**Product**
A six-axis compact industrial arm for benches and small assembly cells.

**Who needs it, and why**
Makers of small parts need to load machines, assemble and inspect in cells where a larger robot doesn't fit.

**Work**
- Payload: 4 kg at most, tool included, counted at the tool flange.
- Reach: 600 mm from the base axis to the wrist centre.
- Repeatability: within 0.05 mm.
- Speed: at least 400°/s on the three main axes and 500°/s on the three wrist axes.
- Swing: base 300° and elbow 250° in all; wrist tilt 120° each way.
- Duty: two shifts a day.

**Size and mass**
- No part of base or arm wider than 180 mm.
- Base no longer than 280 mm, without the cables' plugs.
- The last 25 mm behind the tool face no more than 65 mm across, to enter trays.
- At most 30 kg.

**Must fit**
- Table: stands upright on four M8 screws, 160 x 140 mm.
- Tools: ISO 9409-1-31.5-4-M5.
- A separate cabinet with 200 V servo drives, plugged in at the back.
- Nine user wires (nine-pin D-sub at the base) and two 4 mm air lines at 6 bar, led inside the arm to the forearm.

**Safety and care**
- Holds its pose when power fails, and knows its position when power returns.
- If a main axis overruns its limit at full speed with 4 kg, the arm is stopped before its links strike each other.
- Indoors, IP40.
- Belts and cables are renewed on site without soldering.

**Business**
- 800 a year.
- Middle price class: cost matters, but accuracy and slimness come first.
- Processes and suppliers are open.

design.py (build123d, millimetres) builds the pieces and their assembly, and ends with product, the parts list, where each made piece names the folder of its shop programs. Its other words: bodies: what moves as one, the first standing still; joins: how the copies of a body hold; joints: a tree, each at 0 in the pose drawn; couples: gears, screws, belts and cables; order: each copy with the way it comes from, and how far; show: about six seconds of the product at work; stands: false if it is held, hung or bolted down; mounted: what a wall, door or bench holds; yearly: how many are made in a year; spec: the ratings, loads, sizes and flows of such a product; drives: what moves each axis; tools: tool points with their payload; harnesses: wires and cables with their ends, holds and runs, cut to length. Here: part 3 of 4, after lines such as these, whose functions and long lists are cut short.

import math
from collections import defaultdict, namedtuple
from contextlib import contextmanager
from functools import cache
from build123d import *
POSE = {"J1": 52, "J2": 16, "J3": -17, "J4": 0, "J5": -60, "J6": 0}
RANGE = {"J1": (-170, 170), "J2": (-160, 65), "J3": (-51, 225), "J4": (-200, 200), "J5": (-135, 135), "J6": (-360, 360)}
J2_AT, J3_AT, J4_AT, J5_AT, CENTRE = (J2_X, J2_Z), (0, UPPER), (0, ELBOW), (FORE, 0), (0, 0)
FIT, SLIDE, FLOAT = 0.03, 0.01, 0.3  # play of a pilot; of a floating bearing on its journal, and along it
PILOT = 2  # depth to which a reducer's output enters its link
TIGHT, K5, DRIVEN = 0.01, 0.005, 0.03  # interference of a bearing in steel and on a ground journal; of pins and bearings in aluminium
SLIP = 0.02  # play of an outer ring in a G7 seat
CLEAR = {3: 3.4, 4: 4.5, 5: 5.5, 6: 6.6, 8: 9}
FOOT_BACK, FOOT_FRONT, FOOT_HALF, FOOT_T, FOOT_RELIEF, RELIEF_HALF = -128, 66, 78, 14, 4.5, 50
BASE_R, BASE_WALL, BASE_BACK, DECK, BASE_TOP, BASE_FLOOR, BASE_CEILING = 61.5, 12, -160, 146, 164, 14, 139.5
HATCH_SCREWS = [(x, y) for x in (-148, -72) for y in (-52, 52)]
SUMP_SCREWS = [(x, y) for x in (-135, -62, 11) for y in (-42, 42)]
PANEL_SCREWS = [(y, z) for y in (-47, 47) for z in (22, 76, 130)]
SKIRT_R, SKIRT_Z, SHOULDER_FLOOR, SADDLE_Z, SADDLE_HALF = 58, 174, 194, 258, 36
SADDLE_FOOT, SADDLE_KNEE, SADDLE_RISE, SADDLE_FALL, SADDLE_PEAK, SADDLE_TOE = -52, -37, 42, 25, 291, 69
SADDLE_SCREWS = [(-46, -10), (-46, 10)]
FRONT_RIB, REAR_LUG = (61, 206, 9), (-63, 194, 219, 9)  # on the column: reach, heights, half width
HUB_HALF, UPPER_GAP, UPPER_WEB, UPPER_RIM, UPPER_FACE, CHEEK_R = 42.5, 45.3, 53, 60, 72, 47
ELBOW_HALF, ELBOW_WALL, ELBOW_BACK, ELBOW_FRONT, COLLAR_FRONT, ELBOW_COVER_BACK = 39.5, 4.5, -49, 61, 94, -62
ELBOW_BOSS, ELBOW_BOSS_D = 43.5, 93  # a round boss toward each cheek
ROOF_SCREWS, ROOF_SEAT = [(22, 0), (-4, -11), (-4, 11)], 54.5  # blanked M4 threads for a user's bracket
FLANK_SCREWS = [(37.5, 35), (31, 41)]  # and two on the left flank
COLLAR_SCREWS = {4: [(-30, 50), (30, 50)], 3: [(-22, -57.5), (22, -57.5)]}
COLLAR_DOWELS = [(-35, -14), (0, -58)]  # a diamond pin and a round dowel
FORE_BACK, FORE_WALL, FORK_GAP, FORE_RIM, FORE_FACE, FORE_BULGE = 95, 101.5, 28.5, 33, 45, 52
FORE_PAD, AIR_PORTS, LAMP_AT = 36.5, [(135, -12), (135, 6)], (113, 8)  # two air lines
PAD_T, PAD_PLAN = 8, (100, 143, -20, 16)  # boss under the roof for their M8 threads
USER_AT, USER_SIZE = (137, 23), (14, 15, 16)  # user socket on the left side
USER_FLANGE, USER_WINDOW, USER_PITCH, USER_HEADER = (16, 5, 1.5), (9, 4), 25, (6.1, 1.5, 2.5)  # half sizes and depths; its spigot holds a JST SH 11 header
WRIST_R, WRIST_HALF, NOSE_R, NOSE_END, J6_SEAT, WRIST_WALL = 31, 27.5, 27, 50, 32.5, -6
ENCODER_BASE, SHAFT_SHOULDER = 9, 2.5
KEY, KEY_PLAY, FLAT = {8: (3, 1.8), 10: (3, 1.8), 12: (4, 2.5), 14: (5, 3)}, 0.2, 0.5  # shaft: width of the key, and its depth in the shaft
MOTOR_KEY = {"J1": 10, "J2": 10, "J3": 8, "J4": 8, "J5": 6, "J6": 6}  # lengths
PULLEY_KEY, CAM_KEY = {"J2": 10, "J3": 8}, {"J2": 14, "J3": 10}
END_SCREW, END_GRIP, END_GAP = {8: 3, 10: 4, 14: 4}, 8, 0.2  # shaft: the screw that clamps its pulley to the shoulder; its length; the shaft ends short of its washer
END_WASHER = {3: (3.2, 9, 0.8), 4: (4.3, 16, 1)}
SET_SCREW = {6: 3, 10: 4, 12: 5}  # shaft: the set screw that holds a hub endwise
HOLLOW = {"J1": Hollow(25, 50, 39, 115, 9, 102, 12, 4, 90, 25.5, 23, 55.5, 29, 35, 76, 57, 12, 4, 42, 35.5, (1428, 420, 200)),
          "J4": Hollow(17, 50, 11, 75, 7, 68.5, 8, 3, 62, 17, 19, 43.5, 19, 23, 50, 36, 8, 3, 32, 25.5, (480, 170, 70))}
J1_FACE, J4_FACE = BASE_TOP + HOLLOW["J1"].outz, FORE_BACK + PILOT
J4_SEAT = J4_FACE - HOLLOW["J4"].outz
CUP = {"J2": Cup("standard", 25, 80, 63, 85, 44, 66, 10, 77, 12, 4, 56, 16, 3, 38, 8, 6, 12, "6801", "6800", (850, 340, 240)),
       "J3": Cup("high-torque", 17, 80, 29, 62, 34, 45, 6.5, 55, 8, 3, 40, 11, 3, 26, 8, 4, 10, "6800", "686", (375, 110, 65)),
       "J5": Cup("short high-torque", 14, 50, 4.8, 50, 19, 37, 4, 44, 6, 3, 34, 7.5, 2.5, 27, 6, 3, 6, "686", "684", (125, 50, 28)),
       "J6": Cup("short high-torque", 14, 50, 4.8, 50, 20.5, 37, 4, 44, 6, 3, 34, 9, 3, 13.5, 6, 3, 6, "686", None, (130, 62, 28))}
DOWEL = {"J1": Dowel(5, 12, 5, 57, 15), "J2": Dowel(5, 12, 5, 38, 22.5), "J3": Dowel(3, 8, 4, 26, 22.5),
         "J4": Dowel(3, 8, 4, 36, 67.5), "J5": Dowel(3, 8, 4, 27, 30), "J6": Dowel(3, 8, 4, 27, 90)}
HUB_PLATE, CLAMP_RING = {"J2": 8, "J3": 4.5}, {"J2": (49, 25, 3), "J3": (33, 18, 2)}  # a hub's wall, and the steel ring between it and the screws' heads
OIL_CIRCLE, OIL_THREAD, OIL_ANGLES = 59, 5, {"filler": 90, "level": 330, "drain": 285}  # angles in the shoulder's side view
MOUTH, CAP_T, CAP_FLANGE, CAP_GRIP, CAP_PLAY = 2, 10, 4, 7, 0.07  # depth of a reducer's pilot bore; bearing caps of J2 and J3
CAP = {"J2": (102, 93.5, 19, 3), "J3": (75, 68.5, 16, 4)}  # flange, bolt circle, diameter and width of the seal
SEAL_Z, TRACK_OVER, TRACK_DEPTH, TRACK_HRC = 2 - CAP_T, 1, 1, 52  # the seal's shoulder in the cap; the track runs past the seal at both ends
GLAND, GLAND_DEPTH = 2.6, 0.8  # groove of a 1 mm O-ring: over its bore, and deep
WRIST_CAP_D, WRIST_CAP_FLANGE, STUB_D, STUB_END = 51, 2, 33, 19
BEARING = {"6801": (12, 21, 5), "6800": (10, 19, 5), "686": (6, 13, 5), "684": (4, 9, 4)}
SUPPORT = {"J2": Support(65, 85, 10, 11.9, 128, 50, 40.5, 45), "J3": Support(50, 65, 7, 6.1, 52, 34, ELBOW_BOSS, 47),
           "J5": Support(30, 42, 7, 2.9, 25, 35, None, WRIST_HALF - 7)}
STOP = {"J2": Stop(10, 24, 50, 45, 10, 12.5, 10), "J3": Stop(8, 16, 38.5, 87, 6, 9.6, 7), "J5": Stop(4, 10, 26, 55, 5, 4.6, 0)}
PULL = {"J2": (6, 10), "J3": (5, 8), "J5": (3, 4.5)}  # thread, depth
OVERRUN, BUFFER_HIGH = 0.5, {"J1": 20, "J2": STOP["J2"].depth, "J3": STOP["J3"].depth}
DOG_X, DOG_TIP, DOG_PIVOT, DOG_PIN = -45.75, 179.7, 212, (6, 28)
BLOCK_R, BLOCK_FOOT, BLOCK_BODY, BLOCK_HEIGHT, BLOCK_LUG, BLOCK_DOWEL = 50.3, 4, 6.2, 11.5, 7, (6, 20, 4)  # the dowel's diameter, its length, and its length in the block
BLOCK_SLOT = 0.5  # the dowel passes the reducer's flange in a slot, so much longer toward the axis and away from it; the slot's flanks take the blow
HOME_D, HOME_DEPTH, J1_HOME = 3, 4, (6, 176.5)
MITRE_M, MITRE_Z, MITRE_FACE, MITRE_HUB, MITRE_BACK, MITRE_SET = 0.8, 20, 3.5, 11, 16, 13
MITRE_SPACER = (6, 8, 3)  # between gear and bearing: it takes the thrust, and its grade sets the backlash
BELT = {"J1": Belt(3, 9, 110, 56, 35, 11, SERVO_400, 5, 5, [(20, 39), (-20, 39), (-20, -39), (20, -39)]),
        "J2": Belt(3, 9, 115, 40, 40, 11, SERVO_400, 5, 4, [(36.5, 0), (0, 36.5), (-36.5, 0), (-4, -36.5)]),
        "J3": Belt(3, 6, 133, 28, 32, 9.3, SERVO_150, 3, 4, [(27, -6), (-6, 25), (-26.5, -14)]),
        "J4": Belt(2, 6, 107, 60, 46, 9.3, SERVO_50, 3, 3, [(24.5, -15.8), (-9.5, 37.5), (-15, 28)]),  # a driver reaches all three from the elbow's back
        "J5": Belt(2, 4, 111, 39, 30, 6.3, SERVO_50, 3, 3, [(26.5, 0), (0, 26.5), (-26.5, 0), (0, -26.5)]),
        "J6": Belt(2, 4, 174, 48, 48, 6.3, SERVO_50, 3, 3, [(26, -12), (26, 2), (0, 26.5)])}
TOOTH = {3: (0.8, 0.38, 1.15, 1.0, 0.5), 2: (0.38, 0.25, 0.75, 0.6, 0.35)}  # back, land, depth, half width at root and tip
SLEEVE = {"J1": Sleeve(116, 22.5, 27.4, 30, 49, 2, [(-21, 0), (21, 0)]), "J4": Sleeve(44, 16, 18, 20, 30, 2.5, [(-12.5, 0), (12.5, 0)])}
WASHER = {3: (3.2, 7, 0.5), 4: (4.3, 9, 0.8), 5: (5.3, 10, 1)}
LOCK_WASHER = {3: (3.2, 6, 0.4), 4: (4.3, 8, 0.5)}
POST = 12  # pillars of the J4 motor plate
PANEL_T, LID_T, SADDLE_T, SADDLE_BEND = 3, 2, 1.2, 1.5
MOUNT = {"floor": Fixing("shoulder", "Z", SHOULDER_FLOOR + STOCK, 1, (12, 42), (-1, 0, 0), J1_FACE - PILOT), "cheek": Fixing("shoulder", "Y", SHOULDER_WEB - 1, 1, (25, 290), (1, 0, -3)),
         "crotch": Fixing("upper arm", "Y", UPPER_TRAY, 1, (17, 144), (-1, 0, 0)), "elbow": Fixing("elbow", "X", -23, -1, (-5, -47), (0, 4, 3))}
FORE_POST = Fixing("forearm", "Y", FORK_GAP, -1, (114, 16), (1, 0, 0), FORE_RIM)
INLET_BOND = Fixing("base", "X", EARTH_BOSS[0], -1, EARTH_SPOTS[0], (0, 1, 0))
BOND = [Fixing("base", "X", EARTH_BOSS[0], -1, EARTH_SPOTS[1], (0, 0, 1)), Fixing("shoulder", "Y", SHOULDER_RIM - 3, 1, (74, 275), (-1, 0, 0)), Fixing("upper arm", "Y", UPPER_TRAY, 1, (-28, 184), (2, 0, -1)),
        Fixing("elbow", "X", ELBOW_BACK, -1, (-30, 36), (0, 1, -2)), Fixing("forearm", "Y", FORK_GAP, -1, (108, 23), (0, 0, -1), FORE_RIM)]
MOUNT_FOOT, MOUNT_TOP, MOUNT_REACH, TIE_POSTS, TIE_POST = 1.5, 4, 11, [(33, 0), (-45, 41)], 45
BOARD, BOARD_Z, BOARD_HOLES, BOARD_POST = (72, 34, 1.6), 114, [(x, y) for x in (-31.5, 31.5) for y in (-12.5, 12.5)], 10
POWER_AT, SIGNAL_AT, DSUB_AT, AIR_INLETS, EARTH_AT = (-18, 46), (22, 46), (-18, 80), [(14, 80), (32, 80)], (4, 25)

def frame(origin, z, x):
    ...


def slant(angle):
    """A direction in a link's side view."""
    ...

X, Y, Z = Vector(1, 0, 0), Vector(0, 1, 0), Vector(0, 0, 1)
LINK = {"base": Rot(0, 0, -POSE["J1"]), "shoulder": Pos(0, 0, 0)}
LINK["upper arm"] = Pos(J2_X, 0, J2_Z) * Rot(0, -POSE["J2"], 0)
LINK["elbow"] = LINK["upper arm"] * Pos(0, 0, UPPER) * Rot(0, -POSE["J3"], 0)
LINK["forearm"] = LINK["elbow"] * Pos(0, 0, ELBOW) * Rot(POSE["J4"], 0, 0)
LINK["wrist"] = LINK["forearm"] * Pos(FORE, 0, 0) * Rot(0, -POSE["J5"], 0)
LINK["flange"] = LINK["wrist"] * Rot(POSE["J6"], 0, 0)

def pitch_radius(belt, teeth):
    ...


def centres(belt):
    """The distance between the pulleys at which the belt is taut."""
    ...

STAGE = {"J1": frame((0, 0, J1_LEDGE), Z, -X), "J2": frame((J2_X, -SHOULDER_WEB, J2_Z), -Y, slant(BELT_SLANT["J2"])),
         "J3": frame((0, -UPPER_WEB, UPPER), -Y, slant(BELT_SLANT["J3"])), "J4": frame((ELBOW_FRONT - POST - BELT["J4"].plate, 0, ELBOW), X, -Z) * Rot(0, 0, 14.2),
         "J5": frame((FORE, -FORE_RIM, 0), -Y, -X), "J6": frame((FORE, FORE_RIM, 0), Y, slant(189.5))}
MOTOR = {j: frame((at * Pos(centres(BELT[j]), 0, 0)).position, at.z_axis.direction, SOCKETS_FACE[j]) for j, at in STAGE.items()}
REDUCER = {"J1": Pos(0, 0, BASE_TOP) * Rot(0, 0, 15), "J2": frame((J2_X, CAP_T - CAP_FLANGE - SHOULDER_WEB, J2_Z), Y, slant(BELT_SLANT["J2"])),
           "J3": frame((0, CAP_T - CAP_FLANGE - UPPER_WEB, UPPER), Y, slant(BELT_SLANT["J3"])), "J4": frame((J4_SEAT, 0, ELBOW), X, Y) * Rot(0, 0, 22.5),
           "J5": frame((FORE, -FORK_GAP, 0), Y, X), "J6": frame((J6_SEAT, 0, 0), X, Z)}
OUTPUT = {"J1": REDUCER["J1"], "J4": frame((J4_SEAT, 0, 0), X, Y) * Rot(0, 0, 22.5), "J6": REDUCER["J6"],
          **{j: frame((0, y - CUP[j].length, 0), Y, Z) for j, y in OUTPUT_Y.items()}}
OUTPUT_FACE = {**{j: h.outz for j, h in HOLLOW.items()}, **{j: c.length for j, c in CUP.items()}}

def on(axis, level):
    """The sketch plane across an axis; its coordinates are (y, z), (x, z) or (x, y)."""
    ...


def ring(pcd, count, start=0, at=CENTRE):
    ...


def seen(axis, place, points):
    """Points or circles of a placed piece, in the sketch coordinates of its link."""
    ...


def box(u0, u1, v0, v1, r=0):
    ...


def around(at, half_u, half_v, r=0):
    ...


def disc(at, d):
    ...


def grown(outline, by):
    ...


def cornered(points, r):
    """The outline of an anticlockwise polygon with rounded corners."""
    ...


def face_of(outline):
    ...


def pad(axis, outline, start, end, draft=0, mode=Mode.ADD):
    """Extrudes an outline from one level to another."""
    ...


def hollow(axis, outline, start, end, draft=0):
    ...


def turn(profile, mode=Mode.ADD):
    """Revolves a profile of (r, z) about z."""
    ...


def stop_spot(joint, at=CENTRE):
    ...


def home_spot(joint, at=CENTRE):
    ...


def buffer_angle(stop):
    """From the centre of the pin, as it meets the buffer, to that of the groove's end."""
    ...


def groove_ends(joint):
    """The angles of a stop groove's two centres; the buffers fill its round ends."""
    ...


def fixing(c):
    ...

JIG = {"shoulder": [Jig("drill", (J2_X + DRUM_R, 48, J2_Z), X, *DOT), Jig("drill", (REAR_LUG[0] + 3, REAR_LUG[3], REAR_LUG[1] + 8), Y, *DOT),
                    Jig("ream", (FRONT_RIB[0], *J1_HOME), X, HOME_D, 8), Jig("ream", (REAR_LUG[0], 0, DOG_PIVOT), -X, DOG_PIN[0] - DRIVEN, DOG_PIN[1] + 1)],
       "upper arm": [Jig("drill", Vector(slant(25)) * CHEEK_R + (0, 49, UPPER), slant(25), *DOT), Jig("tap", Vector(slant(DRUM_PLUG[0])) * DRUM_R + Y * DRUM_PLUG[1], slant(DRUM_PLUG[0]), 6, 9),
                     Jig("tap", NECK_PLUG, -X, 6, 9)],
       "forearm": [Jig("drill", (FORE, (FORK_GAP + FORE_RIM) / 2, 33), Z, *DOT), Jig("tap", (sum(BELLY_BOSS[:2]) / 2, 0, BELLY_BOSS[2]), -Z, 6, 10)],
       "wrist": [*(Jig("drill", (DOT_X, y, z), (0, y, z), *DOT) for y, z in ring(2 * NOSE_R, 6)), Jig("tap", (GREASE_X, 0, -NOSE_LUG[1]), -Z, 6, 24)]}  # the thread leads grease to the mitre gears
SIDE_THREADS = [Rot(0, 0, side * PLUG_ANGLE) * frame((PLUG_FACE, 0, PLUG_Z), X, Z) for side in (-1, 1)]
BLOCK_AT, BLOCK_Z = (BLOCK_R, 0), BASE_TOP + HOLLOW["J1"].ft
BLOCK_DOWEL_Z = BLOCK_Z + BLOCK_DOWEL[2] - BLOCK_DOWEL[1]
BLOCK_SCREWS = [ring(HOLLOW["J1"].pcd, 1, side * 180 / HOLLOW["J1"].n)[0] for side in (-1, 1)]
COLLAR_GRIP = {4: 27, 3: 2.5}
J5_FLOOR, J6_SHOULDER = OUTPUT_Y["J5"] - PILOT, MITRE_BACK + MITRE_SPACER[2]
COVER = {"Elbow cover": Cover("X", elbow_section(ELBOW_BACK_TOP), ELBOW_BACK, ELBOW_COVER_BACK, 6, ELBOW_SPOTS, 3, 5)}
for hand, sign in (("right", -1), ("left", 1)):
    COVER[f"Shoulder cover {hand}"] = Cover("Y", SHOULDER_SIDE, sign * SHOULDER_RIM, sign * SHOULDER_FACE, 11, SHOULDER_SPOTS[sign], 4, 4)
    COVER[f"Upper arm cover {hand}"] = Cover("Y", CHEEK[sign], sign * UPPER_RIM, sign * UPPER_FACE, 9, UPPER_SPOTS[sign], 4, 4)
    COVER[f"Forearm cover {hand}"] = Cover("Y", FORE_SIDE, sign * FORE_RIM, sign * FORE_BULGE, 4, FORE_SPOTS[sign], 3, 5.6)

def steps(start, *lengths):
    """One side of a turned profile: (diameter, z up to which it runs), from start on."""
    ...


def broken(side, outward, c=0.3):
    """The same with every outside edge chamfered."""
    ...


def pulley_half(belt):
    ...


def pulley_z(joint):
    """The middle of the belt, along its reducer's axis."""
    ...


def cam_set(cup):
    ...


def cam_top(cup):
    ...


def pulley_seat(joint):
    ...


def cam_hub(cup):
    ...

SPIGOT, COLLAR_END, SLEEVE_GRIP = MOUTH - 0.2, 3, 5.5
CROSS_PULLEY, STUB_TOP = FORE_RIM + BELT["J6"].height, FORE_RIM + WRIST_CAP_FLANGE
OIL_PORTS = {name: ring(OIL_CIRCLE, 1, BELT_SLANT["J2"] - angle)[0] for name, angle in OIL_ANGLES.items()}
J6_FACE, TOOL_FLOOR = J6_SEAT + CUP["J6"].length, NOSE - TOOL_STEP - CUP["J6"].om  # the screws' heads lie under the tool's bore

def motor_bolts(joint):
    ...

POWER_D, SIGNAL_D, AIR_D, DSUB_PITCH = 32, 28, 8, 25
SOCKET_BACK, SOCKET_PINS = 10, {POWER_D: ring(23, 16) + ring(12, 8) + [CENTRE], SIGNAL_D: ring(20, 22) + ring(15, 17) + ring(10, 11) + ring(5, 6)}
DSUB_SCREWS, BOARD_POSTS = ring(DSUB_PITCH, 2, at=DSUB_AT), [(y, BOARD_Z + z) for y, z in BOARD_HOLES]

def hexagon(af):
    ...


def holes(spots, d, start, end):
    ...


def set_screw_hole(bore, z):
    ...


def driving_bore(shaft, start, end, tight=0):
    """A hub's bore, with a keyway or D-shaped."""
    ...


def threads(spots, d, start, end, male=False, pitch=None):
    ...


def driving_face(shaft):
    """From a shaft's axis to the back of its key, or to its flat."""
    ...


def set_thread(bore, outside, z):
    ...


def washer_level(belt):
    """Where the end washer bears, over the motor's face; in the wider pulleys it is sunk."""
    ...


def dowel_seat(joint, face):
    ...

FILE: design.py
def make_hollow_housing(joint):
    h = HOLLOW[joint]
    top = h.outz - PILOT - 1
    with BuildPart() as case:
        turn(broken(steps(-h.depth, (h.body - FIT, 0), (h.od, h.ft), (h.body - FIT, top)), 1) + steps(-h.depth, (h.shaft + 0.9, 2), (h.outd + 0.9, top))[::-1])
        holes(ring(h.pcd, h.n), h.screw + 0.5, 0, h.ft)
        if joint == "J1":
            hollow("Z", seen("Z", REDUCER["J1"].inverse(), [(BLOCK_R + way * BLOCK_SLOT, 0, (BLOCK_DOWEL[0] + SLIP) / 2) for way in (-1, 1)]), 0, h.ft)
    return case.part


def make_hollow_output(joint):
    h = HOLLOW[joint]
    with BuildPart() as output:
        turn(steps(2.3, (h.outd - FIT, h.outz)) + steps(2.3, (h.shaft + 0.9, h.outz - 1), (h.shaft + 5, h.outz))[::-1])
        holes(ring(h.opcd, h.on), h.om, h.outz, h.outz - 2 * h.om)
        dowel_seat(joint, h.outz)
    return output.part


def input_end(h):
    return h.outz + 1 - h.length


def make_hollow_input(h):
    with BuildPart() as shaft:
        turn(steps(input_end(h), (h.ind, -h.depth - 0.4), (h.shaft, h.outz + 1)) + steps(input_end(h), (h.bore, h.outz + 1))[::-1])
        holes(ring(h.ipcd, 6), 3, input_end(h), input_end(h) + 4.5)
    return shaft.part


def case_bolts(joint):
    return ring(CUP[joint].pcd, CUP[joint].n, 180 / CUP[joint].n * (joint in CAP))


def make_cup_case(joint):
    """Circular spline and outer race of the crossed roller bearing."""
    c = CUP[joint]
    spline, end, hub = 2.54 * c.size, c.length - c.proud, c.length - c.hub
    outside = steps(0, (c.od - FIT, end))
    with BuildPart() as case:
        turn(broken(outside, 1) + steps(0, (c.mouth + GLAND, GLAND_DEPTH), (c.mouth, MOUTH), (spline, hub + 0.8), (c.outd + 0.1, end))[::-1])
        holes(case_bolts(joint), c.screw if c.pilot else CLEAR[c.screw], 0, 8 if c.pilot else end)
        if joint == "J6":
            holes(home_spot(joint), HOME_D, end, end - HOME_DEPTH)
    return case.part


def make_cup_output(joint):
    """Flexspline and inner race."""
    c = CUP[joint]
    spline, hub = 2.54 * c.size, c.length - c.hub
    _, od, wide = BEARING[c.pilot or "684"]
    with BuildPart() as output:
        inside = steps(MOUTH + 0.3, (spline - 1.2, hub), (od - TIGHT, hub + wide), (od - 2, hub + wide + 0.5)) if c.pilot else steps(MOUTH + 0.3, (spline - 1.2, hub))
        turn([*steps(MOUTH + 0.3, (spline - 0.2, hub + 0.7), (c.outd - FIT, c.length)), (0, c.length), (0, inside[-1][1]), *inside[::-1]])
        holes(ring(c.opcd, c.on), c.om, c.length, c.length - 2 * c.om)
        dowel_seat(joint, c.length)
    return output.part


def make_wave_generator(joint):
    c = CUP[joint]
    spline, top = 2.54 * c.size, cam_top(c)
    with BuildPart() as cam:
        turn([(0, COLLAR_END), *steps(COLLAR_END, (spline - 1.4, MOUTH + c.teeth), (cam_hub(c), top)), (0, top)])
        holes([CENTRE], c.shaft, COLLAR_END, MOUTH + c.teeth)
        driving_bore(c.shaft, COLLAR_END, top)
        turn(steps(COLLAR_END, (0.86 * spline, COLLAR_END + 1)) + steps(COLLAR_END, (0.76 * spline, COLLAR_END + 1))[::-1], Mode.SUBTRACT)
        set_screw_hole(c.shaft, cam_set(c))
    return cam.part


def make_mitre_gear():
    """Its pitch cone has the apex at the origin."""
    r, k = MITRE_M * MITRE_Z / 2, math.sqrt(0.5)
    toe, root = 1 - MITRE_FACE * k / r, 1.25 * MITRE_M
    flank = [(-1.5, 0.92), (-0.6, 0.86), (0, 0.72), (0.5, 0.53), (1, 0.3)]  # height and half thickness, in modules
    heel = [Vector(r + k * h * MITRE_M, s * t * MITRE_M, r - k * h * MITRE_M) for s in (1, -1) for h, t in flank[::s]]
    with BuildPart() as gear:
        low, high = r - k * root, r + k * root
        turn([(0, toe * high), (toe * low, toe * high), (low, high), (MITRE_HUB / 2, high + 0.3), (MITRE_HUB / 2, MITRE_BACK), (0, MITRE_BACK)])
        driving_bore(6, 0, MITRE_BACK)
        tooth = loft([Face(Wire.make_polygon([p * f for p in heel])) for f in (toe + 0.01, 0.99)], ruled=True, mode=Mode.PRIVATE)
        with PolarLocations(0, MITRE_Z):
            add(tooth)
        set_screw_hole(6, MITRE_SET)
    return gear.part


def belt_point(belt, s, h):
    """The point s along the loop, clockwise from the top of the joint's pulley, and h outside the pitch line."""
    r1, r2, c = pitch_radius(belt, belt.driven), pitch_radius(belt, belt.driver), centres(belt)
    a = math.asin((r1 - r2) / c)
    run, wrap = c * math.cos(a), r2 * (math.pi - 2 * a)
    if s < run:
        return (r1 + h) * math.sin(a) + s * math.cos(a), (r1 + h) * math.cos(a) - s * math.sin(a)
    if s < run + wrap:
        t = math.pi / 2 - a - (s - run) / r2
        return c + (r2 + h) * math.cos(t), (r2 + h) * math.sin(t)
    s -= run + wrap
    if s < run:
        return c + (r2 + h) * math.sin(a) - s * math.cos(a), -(r2 + h) * math.cos(a) - s * math.sin(a)
    t = a - math.pi / 2 - (s - run) / r1
    return (r1 + h) * math.cos(t), (r1 + h) * math.sin(t)


def make_belt(joint):
    belt = BELT[joint]
    back, land, depth, root, tip = TOOTH[belt.pitch]
    tooth = [(-root, -land), (-tip, -land - depth), (tip, -land - depth), (root, -land)]
    with BuildPart() as loop:
        with BuildSketch():
            add(face_of([(0, 0, pitch_radius(belt, belt.driven) + back), (centres(belt), 0, pitch_radius(belt, belt.driver) + back)]))
            Polygon(*[belt_point(belt, (k + 0.5) * belt.pitch + u, h) for k in range(belt.teeth) for u, h in tooth][::-1], align=None, mode=Mode.SUBTRACT)
        extrude(amount=belt.width / 2, both=True)
    return loop.part


def make_pulley(joint, on_motor):
    belt = BELT[joint]
    teeth, (_, land, depth, root, tip), half = belt.driver if on_motor else belt.driven, TOOTH[belt.pitch], pulley_half(belt)
    r, rim = pitch_radius(belt, teeth) - land, 0.6 * (half - belt.width / 2)
    with BuildPart() as pulley:
        with BuildSketch(Plane.XY.offset(-half)):
            Circle(r)
            with PolarLocations(r, teeth):
                Polygon((0.2, root + 0.15), (-depth - 0.05, tip + 0.05), (-depth - 0.05, -tip - 0.05), (0.2, -root - 0.15), align=None, mode=Mode.SUBTRACT)
        extrude(amount=2 * half)
        if on_motor:  # only this one has rims, so that the belt slips over the other
            for side in (-1, 1):
                pad("Z", disc(CENTRE, 2 * r + belt.pitch + 0.6), side * half, side * (half - rim))
        if joint in HOLLOW and not on_motor:  # screwed to the hollow input shaft
            h = HOLLOW[joint]
            holes([CENTRE], h.bore + 0.5, -half, half)
            holes([CENTRE], h.ind, input_end(h) - pulley_z(joint), half)
            holes(ring(h.ipcd, 6), CLEAR[3], -half, half)
        elif on_motor:  # its hub reaches down to the shaft's shoulder
            shaft = belt.motor.shaft
            pad("Z", disc(CENTRE, 2 * shaft), SHAFT_SHOULDER - belt.height, -half)
            driving_bore(shaft, -belt.height, half)
            holes([CENTRE], END_WASHER[END_SCREW[shaft]][1] + 1, washer_level(belt) - belt.height, half + 1)
        else:
            driving_bore(pulley_seat(joint), -half, half, TIGHT * (joint not in CAP))
    return pulley.part


def make_panel_socket(d):
    with BuildPart() as socket:
        turn([(0, -SOCKET_BACK), *broken(steps(-SOCKET_BACK, (d, 0), (d + 5, 3), (d - 2, 18)), 1), (d / 2 - 3, 18), (d / 2 - 3, 6), (0, 6)])
        with Locations(*[(*p, 10) for p in SOCKET_PINS[d]]):
            Cylinder(0.5, 8)
    return socket.part


def make_dsub():
    with BuildPart() as socket:  # DE-9, IEC 60807-3
        pad("Z", box(-15.4, 15.4, -6.25, 6.25, 1), 0, 1)
        pad("Z", box(-9.3, 9.3, -5.3, 5.3, 2), 0, -5)
        shell = cornered([(-7.6, -4.2), (7.6, -4.2), (9, 4.2), (-9, 4.2)], 2.4)
        pad("Z", shell, 1, 6.5)
        hollow("Z", grown(shell, -0.5), 1.5, 6.5)
        holes(ring(DSUB_PITCH, 2), 3.1, 0, 1)
    return socket.part


def make_user_socket():
    (long, deep, high), back = USER_SIZE, FORK_GAP - FORE_RIM
    with BuildPart() as socket:
        pad("Z", box(-long / 2, long / 2, -high / 2, high / 2, 1), 0, deep)
        pad("Z", around(CENTRE, *USER_FLANGE[:2], 3), 0, USER_FLANGE[2])
        pad("Z", grown(around(CENTRE, *USER_WINDOW, 3.2), -0.2), 0, back)
        hollow("Z", around(CENTRE, *USER_HEADER[:2]), back, back + USER_HEADER[2])
        holes(ring(USER_PITCH, 2), CLEAR[3], 0, USER_FLANGE[2])
        hollow("X", cornered([(-5, 8.7), (5, 8.7), (6, 13.7), (-6, 13.7)], 1.2), long / 2, 2)
    return socket.part


def make_air_union():
    with BuildPart() as union:
        turn(steps(-12, (AIR_D, 0), (9, 10), (7, 11), (9.5, 12.5)) + steps(-12, (2.5, 3), (4, 12.5))[::-1])
        pad("Z", hexagon(11), 0, 3)
        holes([CENTRE], 2.5, 0, 3)
    return union.part


def make_air_elbow():
    with BuildPart() as elbow:
        turn([(0, -PAD_T), *steps(-PAD_T, (AIR_D, 10)), (2.5, 11.5), (0, 11.5)])
        pad("Z", hexagon(10), 0, 2.5)
        for d, start, end in ((7.4, 0, 12), (6, 12, 13), (8.5, 13, 14.5)):
            pad("X", disc((0, 7.2), d), start, end)
        hollow("X", disc((0, 7.2), 4), 14.5, -1.5)
        holes([CENTRE], 2.5, -PAD_T, 7)
    return elbow.part


def make_vent_plug():
    with BuildPart() as plug:
        pad("Z", disc(CENTRE, OIL_THREAD), 0, -OIL_THREAD)
        pad("Z", hexagon(7), 0, 5)
        holes([CENTRE], 2, -OIL_THREAD, 5)
    return plug.part


def make_lamp():
    with BuildPart() as lamp:
        turn([(0, -PAD_T), *steps(-PAD_T, (8, 0), (24, 9)), (0, 9)])
        fillet(lamp.edges().group_by(Axis.Z)[-1], 7)
    return lamp.part


# ======================================================================== Bill of materials and order of assembly
WHITE, WHITE_ABS = "#ecece8 paint", "#ecece8 plastic"
PIECES, PLACES, BODIES, JOINS, JOINTS, COUPLES, DRIVES, STEPS = {}, defaultdict(list), defaultdict(list), [], [], [], [], [[]]

CHAIN = dict(zip(POSE, zip(LINK, list(LINK)[1:])))  # joint: the link that it stands on, the link that it moves
SERVO, HOLDS = {}, {}
# Screws and set screws of the drives and joints are set with thread locker, which no join names


def made(name, material, finish):
    PIECES[name] = {"folder": name.lower().replace(" ", "_"), "material": material, "finish": finish}
    return name


def bought(name, what, finish, material=None, grams=None, **more):
    PIECES[name] = {"bought": what, "finish": finish, **({"material": material, "grams": round(grams, 1 if grams > 0.2 else 2)} if material else {}), **more}
    return name


def copy(piece, body, place):
    PLACES[piece].append(place)
    BODIES[body].append(f"{piece}-{len(PLACES[piece])}")
    return BODIES[body][-1]


def up(place):
    return place.z_axis.direction


def step(copies, way, travel):
    STEPS[-1].append({"put": copies, "from": way, "travel": travel})
    return copies


def put(piece, body, place, travel=60, way=None):
    """Adds one copy, which comes along its own z unless a way is given."""
    return step([copy(piece, body, place)], way or up(place), travel)[0]


def put_all(piece, body, place, spots, travel=40):
    return step([copy(piece, body, place * Pos(p[0], p[1], 0)) for p in spots], up(place), travel)


@contextmanager
def group(name, way, travel):
    """What is put inside is built on the bench, and goes in as one."""
    STEPS.append([])
    yield
    inner = STEPS.pop()
    STEPS[-1].append({"group": name, "steps": inner})
    step([f"@{name}"], way, travel)


def press(a, b):
    JOINS.append([a, b, "press"])


def retain(outer, seat):
    """A locating bearing's outer ring slides up to its shoulder, and is set with oil-proof retaining compound."""
    JOINS.append([outer, seat, "glue"])


def screws(d, length, body, place, level, spots, side=1, button=False, travel=40):
    """Screws whose heads bear at that level of a place, from above or (side -1) from below."""
    kind, standard = ("Button screw", "ISO7380") if button else ("Cap screw", "ISO4762")
    piece = bought(f"{kind} M{d}x{length}", f"{standard} M{d}x{length}", "blackened steel")
    return put_all(piece, body, place * Pos(0, 0, level) * Rot(90 - 90 * side, 0, 0), [(p[0], side * p[1]) for p in spots], travel)


def lock_washers(d, body, place, spots):
    """Their teeth bite through paint and oxide."""
    put_all(bought(f"Lock washer M{d}", f"toothed lock washer DIN 6798 A {LOCK_WASHER[d][0]}", "zinc steel", "spring steel", 0.007 * d * d), body, place, spots, 25)
    return place * Pos(0, 0, LOCK_WASHER[d][2])


def earth_screw(c):
    return put(bought("Earth screw", "ISO4762 M4x6", "zinc steel"), c.link, lock_washers(4, c.link, fixed(c), [CENTRE]), 70)


def lid_screws(length, body, place, spots):
    """A painted steel lid is earthed by toothed washers under its screws."""
    screws(3, length, body, lock_washers(3, body, place, spots), 0, spots, button=True, travel=25)


def set_screw(body, place, shaft, length=None):
    d, tip = SET_SCREW[shaft], driving_face(shaft)
    length = length or max(4, d)
    return put(bought(f"Set screw M{d}x{length}", f"ISO4026 M{d}x{length}", "blackened steel"), body, place * frame((tip + length, 0, 0), X, Y), 30)


def key(body, place, shaft, start, length):
    wide, deep = KEY[shaft]
    piece = bought(f"Key {wide}x{wide}x{length}", f"parallel key DIN 6885 A, {wide} x {wide} x {length}", "bright steel", "steel C45", 0.007 * wide * wide * length)
    put(piece, body, place * Pos(shaft / 2 - deep, 0, start), 10, place.x_axis.direction)


def end_screw(body, place, shaft):
    d = END_SCREW[shaft]
    put(bought(f"End washer M{d}", "large washer {} x {} x {}".format(*END_WASHER[d]), "zinc steel", "steel", 0.006 * END_WASHER[d][1] ** 2 * END_WASHER[d][2]), body, place, 20)
    screws(d, END_GRIP, body, place, END_WASHER[d][2], [CENTRE], button=True, travel=20)


def dowel(d, length):
    return bought(f"Dowel {d}x{length}", f"ISO2338 {d}x{length}", "bright steel")


def diamond_pin(d, length):
    return bought(f"Diamond pin {d}x{length}", f"locating pin {d} x {length} with diamond head, hardened and ground", "ground steel", "bearing steel", 0.0052 * d * d * length)


def clocking_pin(joint, into):
    """It is pressed in through a gauge that sets its height and turn, while the link lies on an anvil."""
    driven, pin = CHAIN[joint][1], DOWEL[joint]
    place = LINK[driven] * OUTPUT[joint] * Rot(0, 0, pin.angle) * Pos(pin.pcd / 2, 0, OUTPUT_FACE[joint] - pin.head + pin.length) * Rot(180, 0, 0)
    press(put(diamond_pin(pin.d, pin.length), driven, place), into)


def buffer(joint, body, place, on_piece):
    JOINS.append([put(made(f"{joint} buffer", "TPU", "black plastic"), body, place, 40), on_piece, "glue"])


def groove_buffers(joint, half):
    link, stop = CHAIN[joint][1], STOP[joint]
    for angle, side in zip(groove_ends(joint), (-1, 1)):
        outward = side * (90 - buffer_angle(stop) / 2)
        buffer(joint, link, LINK[link] * frame(Vector(slant(angle)) * stop.r + Y * (half - stop.depth), Y, slant(angle + outward)), f"{link.capitalize()}-1")


def view(link, axis):
    return LINK[link] * on(axis, 0).location


def bearing(size, outer, inner, place, side=1):
    if size in SUPPORT:
        s = SUPPORT[size]
        name, what, more = f"{size} support bearing", f"thin section bearing {s.bore} x {s.od} x {s.width}, radial, sealed (2RS), {s.kn} kN", ("bearing steel", s.grams / 2)
    else:
        bore, od, width = BEARING[size]
        name, what, more = f"Bearing {size}", f"deep groove ball bearing {size}-2RS C3, {bore} x {od} x {width}", ("bearing steel", 0.002 * (od * od - bore * bore) * width)
    return step([copy(bought(f"{name} {part} ring", what, "ground steel", *more), body, place) for part, body in (("outer", outer), ("inner", inner))], up(place) * side, 60)


def steel(name):
    return made(name, "steel C45", "blackened steel")


def pillar(d, length, stud):
    inside = threads([CENTRE], d, length, length - 7 if stud else 0) + (threads([CENTRE], d, 0, -stud, True) if stud else [])
    return bought(f"Pillar M{d}x{length}", f"hexagon standoff M{d} x {length}, {'male-female' if stud else 'female-female'}", "zinc steel", "steel", 0.019 * d * d * length, threads=inside)


def fixed(c):
    return LINK[c.link] * fixing(c)


def tie_mount(name, bundle, way_out=None):
    """It is screwed down for good; the tie is shut round the harness later, from the side of the cover."""
    link, place = MOUNT[name].link, fixed(MOUNT[name])
    piece = put(bought("Tie mount", "cable tie mount for ties to 4.8 mm, M4", "black plastic", "PA6", 0.4), link, place, 110)
    screws(4, 6, link, place, MOUNT_FOOT, [CENTRE], travel=110)
    if way_out:
        STEPS[-1][-2:] = [{"put": s["put"], "path": [up(place) * 8, way_out]} for s in STEPS[-1][-2:]]
    HOLDS[name] = {"tie": piece, "at": (place * Pos(MOUNT_REACH, 0, MOUNT_TOP + bundle / 2)).position, "along": place.y_axis.direction}


def thread_plugs(link):
    for hole in JIG[link]:
        if hole.kind == "tap":
            put("Set screw M6x6", link, LINK[link] * Plane(hole.at, z_dir=hole.out).location * Pos(0, 0, -0.3), 20)


def wheel(joint, on_motor):
    """A pulley's place, turned so that its grooves meet the belt's teeth."""
    belt = BELT[joint]
    x, teeth = centres(belt) * on_motor, [belt_point(belt, (k + 0.5) * belt.pitch, 0) for k in range(belt.teeth)]
    u, v = max(teeth) if on_motor else min(teeth)
    return LINK[CHAIN["J5" if joint == "J6" else joint][0]] * STAGE[joint] * Pos(x, 0, belt.height) * Rot(0, 0, math.degrees(math.atan2(v, u - x)))


def pulley(joint, on_motor, body, side=1):
    belt, place = BELT[joint], wheel(joint, on_motor)
    teeth, bolted, half = belt.driver if on_motor else belt.driven, joint in HOLLOW and not on_motor, pulley_half(belt)
    r, bore = pitch_radius(belt, teeth), belt.motor.shaft if on_motor else HOLLOW[joint].ind if bolted else pulley_seat(joint)
    finish, material, weight = ("aluminium", "aluminium 6061", 0.017) if on_motor or bolted else ("blackened steel", "steel C45", 0.045)
    name = bought(f"{joint} {'motor' if on_motor else 'input'} pulley",
                  f"timing pulley {'HTD 3M' if belt.pitch == 3 else 'GT2'}, {teeth} teeth, {belt.width} mm belt, {'two' if on_motor else 'no'} rims, bore {bore} with {'bolt holes' if bolted else 'keyway' if bore in KEY else 'flat'}",
                  finish, material, weight * (r * r - bore * bore / 4) * half)
    keyed, level = bore in KEY and not bolted, washer_level(belt) - belt.height if on_motor else half
    if keyed:
        length = (MOTOR_KEY if on_motor else PULLEY_KEY)[joint]
        key(body, place, bore, level - END_GAP - length, length)
    piece = put(name, body, place, 30, up(place) * side)
    if keyed:
        end_screw(body, place * Pos(0, 0, level), bore)
    elif bolted:
        screws(3, 10 if joint == "J1" else 6, body, place, -half, ring(HOLLOW[joint].ipcd, 6), -1)
    else:
        press(piece, "J5 input shaft-1" if joint == "J5" else "J6 cross shaft-1")


def motor_unit(joint, link, length, side=1):
    """Servo, slotted plate and pulley go in as one; then the plate's screws and the belt."""
    belt, place, rotor = BELT[joint], LINK[link] * MOTOR[joint], f"{joint} motor"
    m = belt.motor
    what = f"AC servo motor {m.watts} W, 200 V, {m.torque} N m, 6000 rpm, {m.side} mm frame, with 24 V spring brake and 17-bit absolute encoder, short keyed and tapped shaft to order"
    tip = washer_level(belt) - END_GAP
    tapped = threads([CENTRE], END_SCREW[m.shaft], tip, tip - END_GRIP)
    with group(f"{joint} motor unit", up(place) * side, 150):
        SERVO[joint] = step([copy(bought(f"Servo {m.watts} W stator", what, "black paint", "steel", 0.5 * m.grams), link, place),
                             copy(bought(f"{joint} servo rotor", what, "bright steel", "steel", 0.22 * m.grams, threads=tapped), rotor, wheel(joint, True) * Pos(0, 0, -belt.height)),
                             copy(bought(f"Servo {m.watts} W brake", what, "zinc steel", "steel", 0.21 * m.grams), link, place),
                             copy(bought(f"Servo {m.watts} W encoder", what, "dark red plastic", "PBT-GF30", 0.07 * m.grams), link, place)], up(place), 20)
        put(made(f"{joint} motor plate", "mild steel S235", "zinc steel"), link, place)
        screws(m.screw, m.flange + belt.plate, link, place, -m.flange, motor_bolts(joint), -1, travel=120)
        pulley(joint, True, rotor)
    seat = place * Pos(0, 0, belt.plate) if side > 0 else place * Rot(180, 0, 0)
    ears = [(u, side * v) for u, v in belt.ears]
    put_all(bought(f"Washer M{belt.screw}", f"ISO7089 M{belt.screw}", "zinc steel"), link, seat, ears, 100)
    screws(belt.screw, length, link, seat, WASHER[belt.screw][2], ears, travel=100)
    name = bought(f"{joint} belt", f"timing belt round-tooth {belt.pitch} mm, {belt.width} wide, endless, {belt.pitch * belt.teeth} long, {belt.teeth} teeth", "black rubber",
                  "rubber", 7e-4 * belt.pitch ** 2 * belt.teeth * belt.width, flexible=True)
    STEPS[-1].append({"put": [copy(name, link, LINK[link] * STAGE[joint] * Pos(0, 0, belt.height))], "in_place": "wound"})  # slipped over the rimless pulley while the plate is loose


def hollow_reducer(joint):
    (link, driven), h = CHAIN[joint], HOLLOW[joint]
    place, what = LINK[link] * REDUCER[joint], f"strain wave reducer, hollow unit {h.size}, {h.ratio} to 1, {h.torque} N m, bore {h.bore}, housed to drawing with crossed roller bearing"
    case = bought(f"{joint} reducer housing", what, "polished steel", "alloy steel", h.grams[0])
    output = bought(f"{joint} reducer output", what, "bright steel", "bearing steel", h.grams[1], threads=threads(ring(h.opcd, h.on), h.om, h.outz, h.outz - 2 * h.om))
    shaft = bought(f"{joint} wave generator", what, "bright steel", "alloy steel", h.grams[2], threads=threads(ring(h.ipcd, 6), 3, input_end(h), input_end(h) + 4.5))
    step([copy(case, link, place), copy(output, driven, LINK[driven] * OUTPUT[joint]), copy(shaft, f"{joint} input", wheel(joint, False) * Pos(0, 0, -pulley_z(joint)))], up(place), 20)
    pulley(joint, False, f"{joint} input", -1)


def cup_name(joint):
    c = CUP[joint]
    return f"strain wave reducer, {c.series} cup gear set {c.size}, {c.ratio} to 1, {c.torque} N m, housed to drawing with sealed crossed roller bearing, {c.od} x {c.length}"


def cup_reducer(joint, side=1):
    (link, driven), c = CHAIN[joint], CUP[joint]
    place = LINK[link] * REDUCER[joint]
    case = bought(f"{joint} reducer housing", cup_name(joint), "bright steel", "alloy steel", c.grams[0], **({"threads": threads(case_bolts(joint), c.screw, 0, 8)} if c.pilot else {}))
    output = bought(f"{joint} reducer output", cup_name(joint), "bright steel", "bearing steel", c.grams[1], threads=threads(ring(c.opcd, c.on), c.om, c.length, c.length - 2 * c.om))
    step([copy(case, link, place), copy(output, driven, LINK[driven] * OUTPUT[joint])], up(place) * side, 60)
    if c.pilot:
        rings = bearing(c.pilot, driven, f"{joint} input", place * Pos(0, 0, c.length - c.hub), -1)
        press(rings[0], f"{output}-1")


def o_ring(joint, side=-1, level=0):
    link, bore = CHAIN[joint][0], CUP[joint].mouth
    place = LINK[link] * REDUCER[joint] * Pos(0, 0, level + GLAND_DEPTH / 2)
    put(bought(f"O-ring {bore}x1", f"ORING {bore}x1", "black rubber", "rubber NBR", 0.003 * bore), link, place, 30, up(place) * side)


def wave_generator(joint, place):
    c = CUP[joint]
    if joint in CAM_KEY:
        key(f"{joint} input", place, c.shaft, cam_top(c) - CAM_KEY[joint], CAM_KEY[joint])
    put(bought(f"{joint} wave generator", cup_name(joint), "bright steel", "bearing steel", c.grams[2], threads=set_thread(c.shaft, cam_hub(c), cam_set(c))), f"{joint} input", place)
    set_screw(f"{joint} input", place * Pos(0, 0, cam_set(c)), c.shaft)


def input_side(joint):
    """Cap, lip seal (J2, J3), shaft, bearing, wave generator and pulley, which go into the reducer's mouth as one."""
    link, c, body = CHAIN[joint][0], CUP[joint], f"{joint} input"
    place = LINK[link] * REDUCER[joint]
    spun = frame(place.position, up(place), wheel(joint, False).x_axis.direction)
    with group(f"{joint} input side", -up(place), 70):
        cap = put(steel(f"{joint} bearing cap"), link, place)
        if joint in CAP:
            seal = bought(f"{joint} shaft seal", f"shaft seal {c.shaft} x {CAP[joint][2]} x {CAP[joint][3]}, NBR", "black rubber", "rubber NBR", 1)
            press(put(seal, link, place * Pos(0, 0, SEAL_Z)), cap)
        if joint == "J2":  # the oil plugs are set with sealant
            vent = bought("Vent plug", "vent plug M5 with oil-tight membrane", "nickel", "brass", 2, threads=threads([CENTRE], OIL_THREAD, 0, -OIL_THREAD, True))
            plug = bought("Set screw M5x5", "ISO4026 M5x5", "blackened steel")
            for port, spot in OIL_PORTS.items():
                put(vent if port == "filler" else plug, link, place * Pos(*spot, -CAP_T) * Rot(180, 0, 0), 40)
        with group(f"{joint} shaft and bearing", up(place), 60):
            shaft = put(steel(f"{joint} input shaft"), body, spun)
            rings = bearing(c.bearing, link, body, place * Pos(0, 0, SPIGOT - BEARING[c.bearing][2]), -1)
        retain(rings[0], cap)
        press(rings[1], shaft)
        wave_generator(joint, spun)
        pulley(joint, False, body)


def hard_pin(name, d, length):
    return bought(name, f"hardened dowel pin ISO 8734 A, {d} x {length}", "ground steel", "bearing steel", 0.0061 * d * d * length)


def stop_pin(joint):
    (d, length), (thread, depth) = STOP[joint][:2], PULL[joint]
    return bought(f"{joint} stop pin", f"hardened pull-out dowel pin DIN 7979 D, {d} x {length}, tapped M{thread}", "ground steel", "bearing steel",
                  0.0061 * (d * d * length - thread * thread * depth), threads=threads([CENTRE], thread, length, length - depth))


def pitch_joint(joint, length):
    """J2 and J3: the reducer goes through the right cheek onto the hub's pin, bearing and sleeve go into the left cheek."""
    (link, driven), c, far = CHAIN[joint], CUP[joint], SUPPORT[joint]
    place, fork = LINK[link] * REDUCER[joint], f"{link.capitalize()}-1"
    with group(f"{joint} reducer unit", -up(place), 90):
        cup_reducer(joint)
        o_ring(joint)
        input_side(joint)
        screws(c.screw, 12, link, place, -CAP_GRIP, case_bolts(joint), -1)
    screws(c.screw, 10, link, place, -CAP_T, ring(CAP[joint][1], 8), -1)
    plate = LINK[driven] * OUTPUT[joint] * Pos(0, 0, c.length + HUB_PLATE[joint])
    put(steel(f"{joint} clamp ring"), driven, plate, 90)
    screws(c.om, length, driven, plate, CLAMP_RING[joint][2], ring(c.opcd, c.on), travel=90)
    left = LINK[driven] * frame((0, 0, 0), Y, X)
    rings = bearing(joint, link, driven, left * Pos(0, 0, far.start))
    press(rings[0], fork)
    put(steel(f"{joint} support sleeve"), driven, left * Pos(0, 0, far.seat))  # slides in the inner ring: the reducer's bearing alone holds the joint endwise
    screws(3, 10, driven, left, far.seat + SLEEVE_GRIP, ring(far.port + 7, 6))
    (x, z), half = stop_spot(joint, J2_AT if joint == "J2" else J3_AT), HUB_HALF if joint == "J2" else ELBOW_BOSS
    press(put(stop_pin(joint), link, LINK[link] * frame((x, half - STOP[joint].depth + 0.5, z), Y, X)), fork)


def cover(name, link, length):
    c = COVER[name]
    side = math.copysign(1, c.face - c.rim) * (-1 if c.axis == "Y" else 1)
    put(made(name, "ABS", WHITE_ABS), link, LINK[link], 60, up(view(link, c.axis)) * side)
    screws(c.screw, length, link, view(link, c.axis), side * (abs(c.rim) + c.grip), c.spots, side)


def casting(name, link, way, travel):
    return put(made(name, "aluminium A356", WHITE), link, LINK[link], travel, way)


# ---- Base and J1
casting("Base", "base", Z, 20)
for place in SIDE_THREADS:
    put(bought("Set screw M6x6", "ISO4026 M6x6", "blackened steel"), "base", LINK["base"] * place * Pos(0, 0, -1))
TIE_BARS = [copy(pillar(4, TIE_POST, 6), "base", LINK["base"] * Pos(*spot, BASE_FLOOR) * Rot(0, 0, 30)) for spot in TIE_POSTS]
STEPS[-1] += [{"put": [bar], "path": [Z * 10, -(LINK["base"] * Pos(*spot)).position, Z * 160]} for bar, spot in zip(TIE_BARS, TIE_POSTS)]
with group("J1 reducer unit", Z, 80):
    hollow_reducer("J1")
screws(4, 16, "base", LINK["base"] * REDUCER["J1"], HOLLOW["J1"].ft, ring(HOLLOW["J1"].pcd, HOLLOW["J1"].n)[1:-1])
STOP_BLOCK = LINK["base"] * Pos(0, 0, BLOCK_Z)
press(put(hard_pin("J1 block dowel", *BLOCK_DOWEL[:2]), "base", LINK["base"] * Pos(*BLOCK_AT, BLOCK_DOWEL_Z)), "Base-1")
put(made("J1 stop block", "alloy steel 42CrMo4", "blackened steel"), "base", STOP_BLOCK, 40)
screws(4, 20, "base", STOP_BLOCK, BLOCK_FOOT, BLOCK_SCREWS, button=True)
motor_unit("J1", "base", 14)

# ---- Shoulder and J2
with group("shoulder", Z, 80):
    clocking_pin("J1", casting("Shoulder", "shoulder", Z, 20))
    put(made("J1 stop dog", "alloy steel 42CrMo4", "blackened steel"), "shoulder", LINK["shoulder"], 60, -Z)
    press(put(hard_pin("J1 dog pin", *DOG_PIN), "shoulder", frame((REAR_LUG[0], 0, DOG_PIVOT), X, Y), 40, -X), "Shoulder-1")
    for side in (-1, 1):
        buffer("J1", "shoulder", frame((DOG_X, 0, J1_FACE - PILOT + BUFFER_HIGH["J1"]), -Z, Y * side), "Shoulder-1")
screws(4, 12, "shoulder", OUTPUT["J1"], SHOULDER_FLOOR - BASE_TOP, ring(HOLLOW["J1"].opcd, HOLLOW["J1"].on), travel=210)
put(made("J1 cable sleeve", "acetal (POM)", "white plastic"), "shoulder", LINK["shoulder"], 280)
screws(3, 6, "shoulder", LINK["shoulder"], SHOULDER_FLOOR + SLEEVE["J1"].t, SLEEVE["J1"].screws, button=True, travel=210)
tie_mount("floor", 13.5, Y * 60)
tie_mount("cheek", 12.5)
with group("upper arm", up(LINK["upper arm"]), 150):
    clocking_pin("J2", casting("Upper arm", "upper arm", Z, 20))
    groove_buffers("J2", HUB_HALF)
    thread_plugs("upper arm")
pitch_joint("J2", 20)
motor_unit("J2", "shoulder", 12)

# ---- Elbow, J3 and J4
tie_mount("crotch", 12.5)
AHEAD = LINK["elbow"].x_axis.direction
with group("elbow", up(LINK["upper arm"]), 150):
    clocking_pin("J3", casting("Elbow", "elbow", Z, 20))
    tie_mount("elbow", 12.5)
    screws(4, 6, "elbow", LINK["elbow"], ROOF_SEAT, ROOF_SCREWS)
    screws(4, 6, "elbow", view("elbow", "Y"), -ELBOW_HALF, FLANK_SCREWS, -1, True)
    groove_buffers("J3", ELBOW_BOSS)
    for pin, spot in zip((diamond_pin(3, 8), dowel(3, 8)), COLLAR_DOWELS):
        press(put(pin, "elbow", view("elbow", "X") * frame((*spot, ELBOW_FRONT - 5), Z, Vector(COLLAR_DOWELS[1]) - Vector(COLLAR_DOWELS[0]))), "Elbow-1")
pitch_joint("J3", 12)
motor_unit("J3", "upper arm", 10)
with group("J4 module", AHEAD, 140):
    put(made("J4 housing", "aluminium 6061-T6", WHITE), "elbow", LINK["elbow"])
    with group("J4 reducer unit", -AHEAD, 70):
        hollow_reducer("J4")
    screws(3, 14, "elbow", LINK["elbow"] * REDUCER["J4"], 0, ring(HOLLOW["J4"].pcd, HOLLOW["J4"].n), -1, travel=60)
    put_all(pillar(3, POST, 6), "elbow", LINK["elbow"] * MOTOR["J4"] * Pos(0, 0, BELT["J4"].plate + POST) * Rot(180, 0, 0), [(u, -v) for u, v in BELT["J4"].ears])
    motor_unit("J4", "elbow", 8, -1)
for d, length in ((4, 35), (3, 8)):
    screws(d, length, "elbow", view("elbow", "X"), ELBOW_FRONT + COLLAR_GRIP[d], COLLAR_SCREWS[d], travel=60)

# ---- Forearm
with group("forearm", AHEAD, 40):
    clocking_pin("J4", casting("Forearm", "forearm", Z, 20))
screws(3, 10, "forearm", LINK["forearm"] * OUTPUT["J4"], FORE_WALL - J4_SEAT, ring(HOLLOW["J4"].opcd, HOLLOW["J4"].on), travel=200)
put(made("J4 cable sleeve", "acetal (POM)", "white plastic"), "forearm", view("forearm", "X"), 260)
screws(3, 5, "forearm", view("forearm", "X"), FORE_WALL + SLEEVE["J4"].t, SLEEVE["J4"].screws, travel=200)
press(put(made("Fork plug", "rubber NBR", "light grey rubber"), "forearm", LINK["forearm"], 120, AHEAD), "Forearm-1")
thread_plugs("forearm")
put(bought("Motor-on lamp", "LED indicator dome 24 mm, 24 V 20 mA, M8", "grey plastic", "PC", 6, threads=threads([CENTRE], 8, 0, -PAD_T, True)), "forearm", LINK["forearm"] * Pos(*LAMP_AT, FORE_PAD))
put_all(bought("Air elbow", "push-in bulkhead elbow, 4 mm tube, M8, 10 bar", "nickel", "brass", 8, threads=threads([CENTRE], AIR_D, 0, -PAD_T, True)), "forearm", LINK["forearm"] * Pos(0, 0, FORE_PAD), AIR_PORTS)
INLET_SCREW, *EARTH_SCREWS = map(earth_screw, [INLET_BOND, *BOND])
USER = LINK["forearm"] * frame((USER_AT[0], FORE_RIM, USER_AT[1]), Y, X)
put(bought("User socket", "micro D-sub socket, 9 pins, in an angled flange housing with a JST SH 11 header behind", "black plastic", "PBT-GF30", 6), "forearm", USER)
USER_SCREWS = screws(3, 6, "forearm", USER, USER_FLANGE[2], ring(USER_PITCH, 2), button=True)
FORE_BAR = put(pillar(4, TIE_POST, 6), "forearm", fixed(FORE_POST), 70)

# ---- Wrist, J5 and J6
CROSS = wheel("J6", False) * Pos(0, 0, -CROSS_PULLEY)
tooth = (LINK["wrist"].inverse() * CROSS).x_axis.direction
PINION = view("wrist", "X") * Rot(0, 0, math.degrees(math.atan2(tooth.Z, tooth.X)) % (360 / MITRE_Z) - 180 / MITRE_Z)
MITRE = bought("Mitre gear", f"mitre gear, module {MITRE_M}, {MITRE_Z} teeth, bore 6 with flat, case hardened", "blackened steel", "case-hardening steel 16MnCr5", 7, threads=set_thread(6, MITRE_HUB, MITRE_SET))
SPACER = bought("Mitre spacer", "ground spacer ring {} x {} x {}, graded in steps of 0.05".format(*MITRE_SPACER), "ground steel", "steel", 0.5)
with group("wrist", AHEAD, 100):
    housing = casting("Wrist housing", "wrist", Z, 20)
    clocking_pin("J5", housing)
    thread_plugs("wrist")
    cup_reducer("J5", -1)
    screws(3, 8, "wrist", LINK["wrist"] * OUTPUT["J5"], WRIST_WALL + FORK_GAP, ring(CUP["J5"].opcd, CUP["J5"].on), button=True, travel=50)
    o_ring("J5")
    with group("J6 input side", up(PINION), 60):
        shaft = put(steel("J6 input shaft"), "J6 input", PINION)
        for level, way in ((J6_SHOULDER, -1), (J6_SEAT - 5, 1)):  # their outer rings slide in, between a shoulder and the retainer
            press(bearing("686", "wrist", "J6 input", PINION * Pos(0, 0, level), way)[1], shaft)
        put(steel("J6 bearing retainer"), "wrist", LINK["wrist"] * REDUCER["J6"])
        wave_generator("J6", PINION * Pos(0, 0, J6_SEAT))
    for piece, level in ((SPACER, MITRE_BACK), (MITRE, 0)):
        STEPS[-1].append({"put": [copy(piece, "J6 input", PINION * Pos(0, 0, level))], "path": [up(PINION) * -14, up(CROSS) * 50]})
    set_screw("J6 input", PINION * Pos(0, 0, MITRE_SET), 6, 3)
    o_ring("J6", 1)
    cup_reducer("J6")
    screws(3, 22, "wrist", LINK["wrist"] * REDUCER["J6"], NOSE_END - J6_SEAT, case_bolts("J6"))
    with group("flange", up(PINION), 60):
        clocking_pin("J6", put(made("Tool flange", "stainless steel 303", "polished steel"), "flange", LINK["flange"] * frame((0, 0, 0), X, Z)))
    screws(3, 8, "flange", LINK["flange"] * OUTPUT["J6"], TOOL_FLOOR - J6_SEAT, ring(CUP["J6"].opcd, CUP["J6"].on))
    support = bearing("J5", "wrist", "forearm", CROSS * Pos(0, 0, SUPPORT["J5"].start))
    press(support[0], housing)
o_ring("J5", level=FORK_GAP - FORE_RIM)
input_side("J5")
screws(3, 12, "forearm", LINK["forearm"] * REDUCER["J5"], FORK_GAP - STUB_TOP, case_bolts("J5"), -1)
x, z = stop_spot("J5", J5_AT)
press(put(stop_pin("J5"), "forearm", LINK["forearm"] * frame((x, FORE_RIM - STOP["J5"].length, z), Y, X)), "Forearm-1")
STUB = LINK["forearm"] * STAGE["J6"] * Pos(0, 0, -FORE_RIM)
with group("cross shaft", up(STUB), 60):
    stub = put(steel("Wrist stub axle"), "forearm", STUB)
    far_rings = bearing("686", "forearm", "J6 cross shaft", CROSS * Pos(0, 0, STUB_TOP - 6), -1)
    shaft = put(steel("J6 cross shaft"), "J6 cross shaft", CROSS, 60, -up(CROSS))
    near_rings = bearing("686", "forearm", "J6 cross shaft", CROSS * Pos(0, 0, STUB_END), -1)
    retain(far_rings[0], stub)  # the near one floats in its seat
    for _, inner in (far_rings, near_rings):
        press(inner, shaft)
    put(SPACER, "J6 cross shaft", CROSS * Pos(0, 0, MITRE_BACK), 30, -up(CROSS))
    put(MITRE, "J6 cross shaft", CROSS, 30, -up(CROSS))
    set_screw("J6 cross shaft", CROSS * Pos(0, 0, MITRE_SET), 6, 3)
    pulley("J6", False, "J6 cross shaft")
screws(3, 6, "forearm", STUB, STUB_TOP, ring(CUP["J5"].pcd, 4))
motor_unit("J5", "forearm", 8)
motor_unit("J6", "forearm", 8)

# ---- Connector plate
PANEL = view("base", "X") * Pos(0, 0, BASE_BACK - PANEL_T)


def outside(spot):
    return PANEL * Pos(*spot, 0) * Rot(0, 180, 0)


with group("connector plate", -up(PANEL), 60):
    put(made("Connector plate", "steel DC01", WHITE), "base", PANEL)
    for name, spot, d, rating in (("Power", POWER_AT, POWER_D, "24 pins and a leading earth, 500 V 10 A"), ("Signal", SIGNAL_AT, SIGNAL_D, "56 pins, 60 V 3 A, screened")):
        put(bought(f"{name} socket", f"circular panel socket M{d}, {rating}", "nickel", "brass", 2.6 * d, threads=threads([CENTRE], d, 0, -10, True, 1.5)), "base", outside(spot))
        put(bought(f"Panel nut M{d}", f"panel nut M{d} x 1.5", "nickel", "brass", 0.35 * d, threads=threads([CENTRE], d, 0, 4, False, 1.5)), "base", PANEL * Pos(*spot, PANEL_T))
    put(bought("User plug", "D-sub panel plug, 9 pins", "nickel", "steel", 7), "base", outside(DSUB_AT))
    screws(3, 4, "base", PANEL, -1, DSUB_SCREWS, -1, True)
    for spot in AIR_INLETS:
        put(bought("Air union", "push-in bulkhead union, 4 mm tube, M8, 10 bar", "nickel", "brass", 9, threads=threads([CENTRE], AIR_D, 0, -12, True)), "base", outside(spot))
        put(bought("Thin nut M8", "ISO4035 M8", "zinc steel"), "base", PANEL * Pos(*spot, PANEL_T))
    EARTH = put(bought("Earth stud", "ISO4762 M4x10", "zinc steel"), "base", outside(EARTH_AT))
    put(bought("Earth nut", "ISO4032 M4", "zinc steel"), "base", lock_washers(4, "base", PANEL * Pos(*EARTH_AT, PANEL_T), [CENTRE]))
    put_all(pillar(3, BOARD_POST, 0), "base", PANEL * Pos(0, 0, PANEL_T), BOARD_POSTS)
    screws(3, 6, "base", PANEL, 0, BOARD_POSTS, -1, True)
    put(made("Battery board", "FR4", "green"), "base", PANEL * Pos(0, BOARD_Z, PANEL_T + BOARD_POST))
    BOARD_SCREWS = screws(3, 6, "base", PANEL, PANEL_T + BOARD_POST + BOARD[2], BOARD_POSTS, 1, True)
screws(4, 10, "base", PANEL, 0, PANEL_SCREWS, -1)

# ---- Covers
put(made("Bottom plate", "steel DC01", WHITE), "base", LINK["base"] * Pos(0, 0, FOOT_RELIEF - LID_T), 30, -Z)
lid_screws(8, "base", LINK["base"] * Pos(0, 0, FOOT_RELIEF - LID_T) * Rot(180, 0, 0), SUMP_SCREWS)

put(made("Base cover", "steel DC01", WHITE), "base", LINK["base"] * Pos(0, 0, DECK), 25)
lid_screws(8, "base", LINK["base"] * Pos(0, 0, DECK + LID_T), HATCH_SCREWS)
STEPS[-1].append({"put": [copy(made("Shoulder saddle", "steel DC01", WHITE), "shoulder", LINK["shoulder"])], "path": [Z * 1, Vector(slant(180 - SADDLE_FALL)) * 140]})
lid_screws(6, "shoulder", LINK["shoulder"] * Pos(0, 0, SADDLE_Z + SADDLE_T), SADDLE_SCREWS)
for hand in ("right", "left"):
    cover(f"Shoulder cover {hand}", "shoulder", 10)
    cover(f"Upper arm cover {hand}", "upper arm", 10)
    cover(f"Forearm cover {hand}", "forearm", 10)
cover("Elbow cover", "elbow", 10)

# ======================================================================== Joints and drives
SPEED = {"J1": 450, "J2": 450, "J3": 514, "J4": 555, "J5": 555, "J6": 720}
# Rated and peak torque: the lesser of the reducer's rating and of what the motor gives through belt and reducer.
TORQUE = {"J1": (39, 98), "J2": (63, 137), "J3": (23.5, 56), "J4": (5, 15), "J5": (4.8, 12), "J6": (4.8, 12)}
for joint, (link, driven) in CHAIN.items():
    at, gear, carrier = LINK[driven], {**HOLLOW, **CUP}[joint], "forearm" if joint == "J6" else link
    axis = Z if joint == "J1" else at.x_axis.direction if joint in ("J4", "J6") else -at.y_axis.direction
    JOINTS += [{"name": joint, "type": "hinge", "on": link, "moves": driven, "at": at.position if joint in ("J2", "J3", "J5") else (LINK[link] * REDUCER[joint]).position,
                "axis": axis, "range": [a - POSE[joint] for a in RANGE[joint]]},
               {"name": f"{joint} input", "type": "hinge", "on": link, "moves": f"{joint} input", "at": (LINK[link] * REDUCER[joint]).position, "axis": axis},
               {"name": f"{joint} motor", "type": "hinge", "on": carrier, "moves": f"{joint} motor", "at": wheel(joint, True).position, "axis": up(CROSS) if joint == "J6" else axis}]
    COUPLES.append({"follows": f"{joint} input", "drive": joint, "ratio": -gear.ratio, "between": [f"{joint} wave generator-1", f"{joint} reducer output-1"], "unit": True})
    if joint == "J6":  # the cross shaft runs in the forearm, not in the wrist: J5 turns J6 by a fiftieth of its angle, which the controller makes up
        JOINTS.append({"name": "J6 cross shaft", "type": "hinge", "on": link, "moves": "J6 cross shaft", "at": (CROSS * Pos(0, 0, FORK_GAP)).position, "axis": up(CROSS)})
        COUPLES.append({"follows": "J6 cross shaft", "drive": "J6 input", "ratio": -1, "between": ["Mitre gear-2", "Mitre gear-1"]})
    COUPLES.append({"follows": f"{joint} motor", "drive": "J6 cross shaft" if joint == "J6" else f"{joint} input",
                    "between": [f"{joint} motor pulley-1", f"{joint} input pulley-1"], "belt": f"{joint} belt-1"})
    DRIVES.append({"joint": joint, "by": SERVO[joint][:2], "rated": TORQUE[joint][0], "peak": TORQUE[joint][1], "speed": SPEED[joint], "brake": True, **({"with": "J5"} if joint == "J6" else {})})

# ======================================================================== Harness
# Drivers and stop circuit are in the controller's cabinet (200 to 240 V, 1.7 kVA), which reaches the arm by the power and signal sockets.
# Motors: 200 V three-phase, one servo driver each; J1, J2 2.8 A (8.5 A peak), J3 1.5 A (4.5), J4 to J6 0.6 A (1.8). The power socket carries only phases and earth.
# Their plugs are latched and bear 600 V: Mini-Fit (9 A) on J1 and J2, Micro-Fit (5 A) on the others; two empty cavities part the phases from the brake.
# Each driver limits its motor's current, and trips on overload.
# Brakes: 24 V from the driver's brake output, 0.3 A each. Lamp: 24 V 20 mA while the motor contactor is shut. Both come by the signal socket, on 600 V wire.
# Encoders: a screened cable each, with pairs for 5 V 0.1 A, RS-485 and the battery (3.6 V 60 uA, through fuse, diode and 100 ohms), which joins it at the signal socket.
# Stop: the cabinet's two-channel stop circuit opens the motor contactor and the 24 V, and the springs shut all six brakes.
# Earth: the power socket's middle pin to the stud on the connector plate and a boss of the base; from its second boss AWG18 to a screw on each link
# (0.04 ohm to the forearm), and a core to each motor. Every earth screw has a toothed washer.
# User lines: nine cores of 0.5 A in two screened cables, two air tubes of 6 bar.
# The sockets' leads are soldered on the bench, and end in plug pairs beside the J1 motor. The arm's harness is crimped complete, and its plugs pass every bore in turn.
# Over each joint it lies in braid between two ties; it has a coil under J1, a loop for J3 and a coil behind J4, which are greased.
# It flexes as on 17 mm radius or more, over 7.5 diameters of its thickest cable; the soft air tubes are made for 10 mm.
# It runs through the J1 and J4 belts: a new belt goes over its unplugged end, and no contact is drawn.
HARNESSES = []
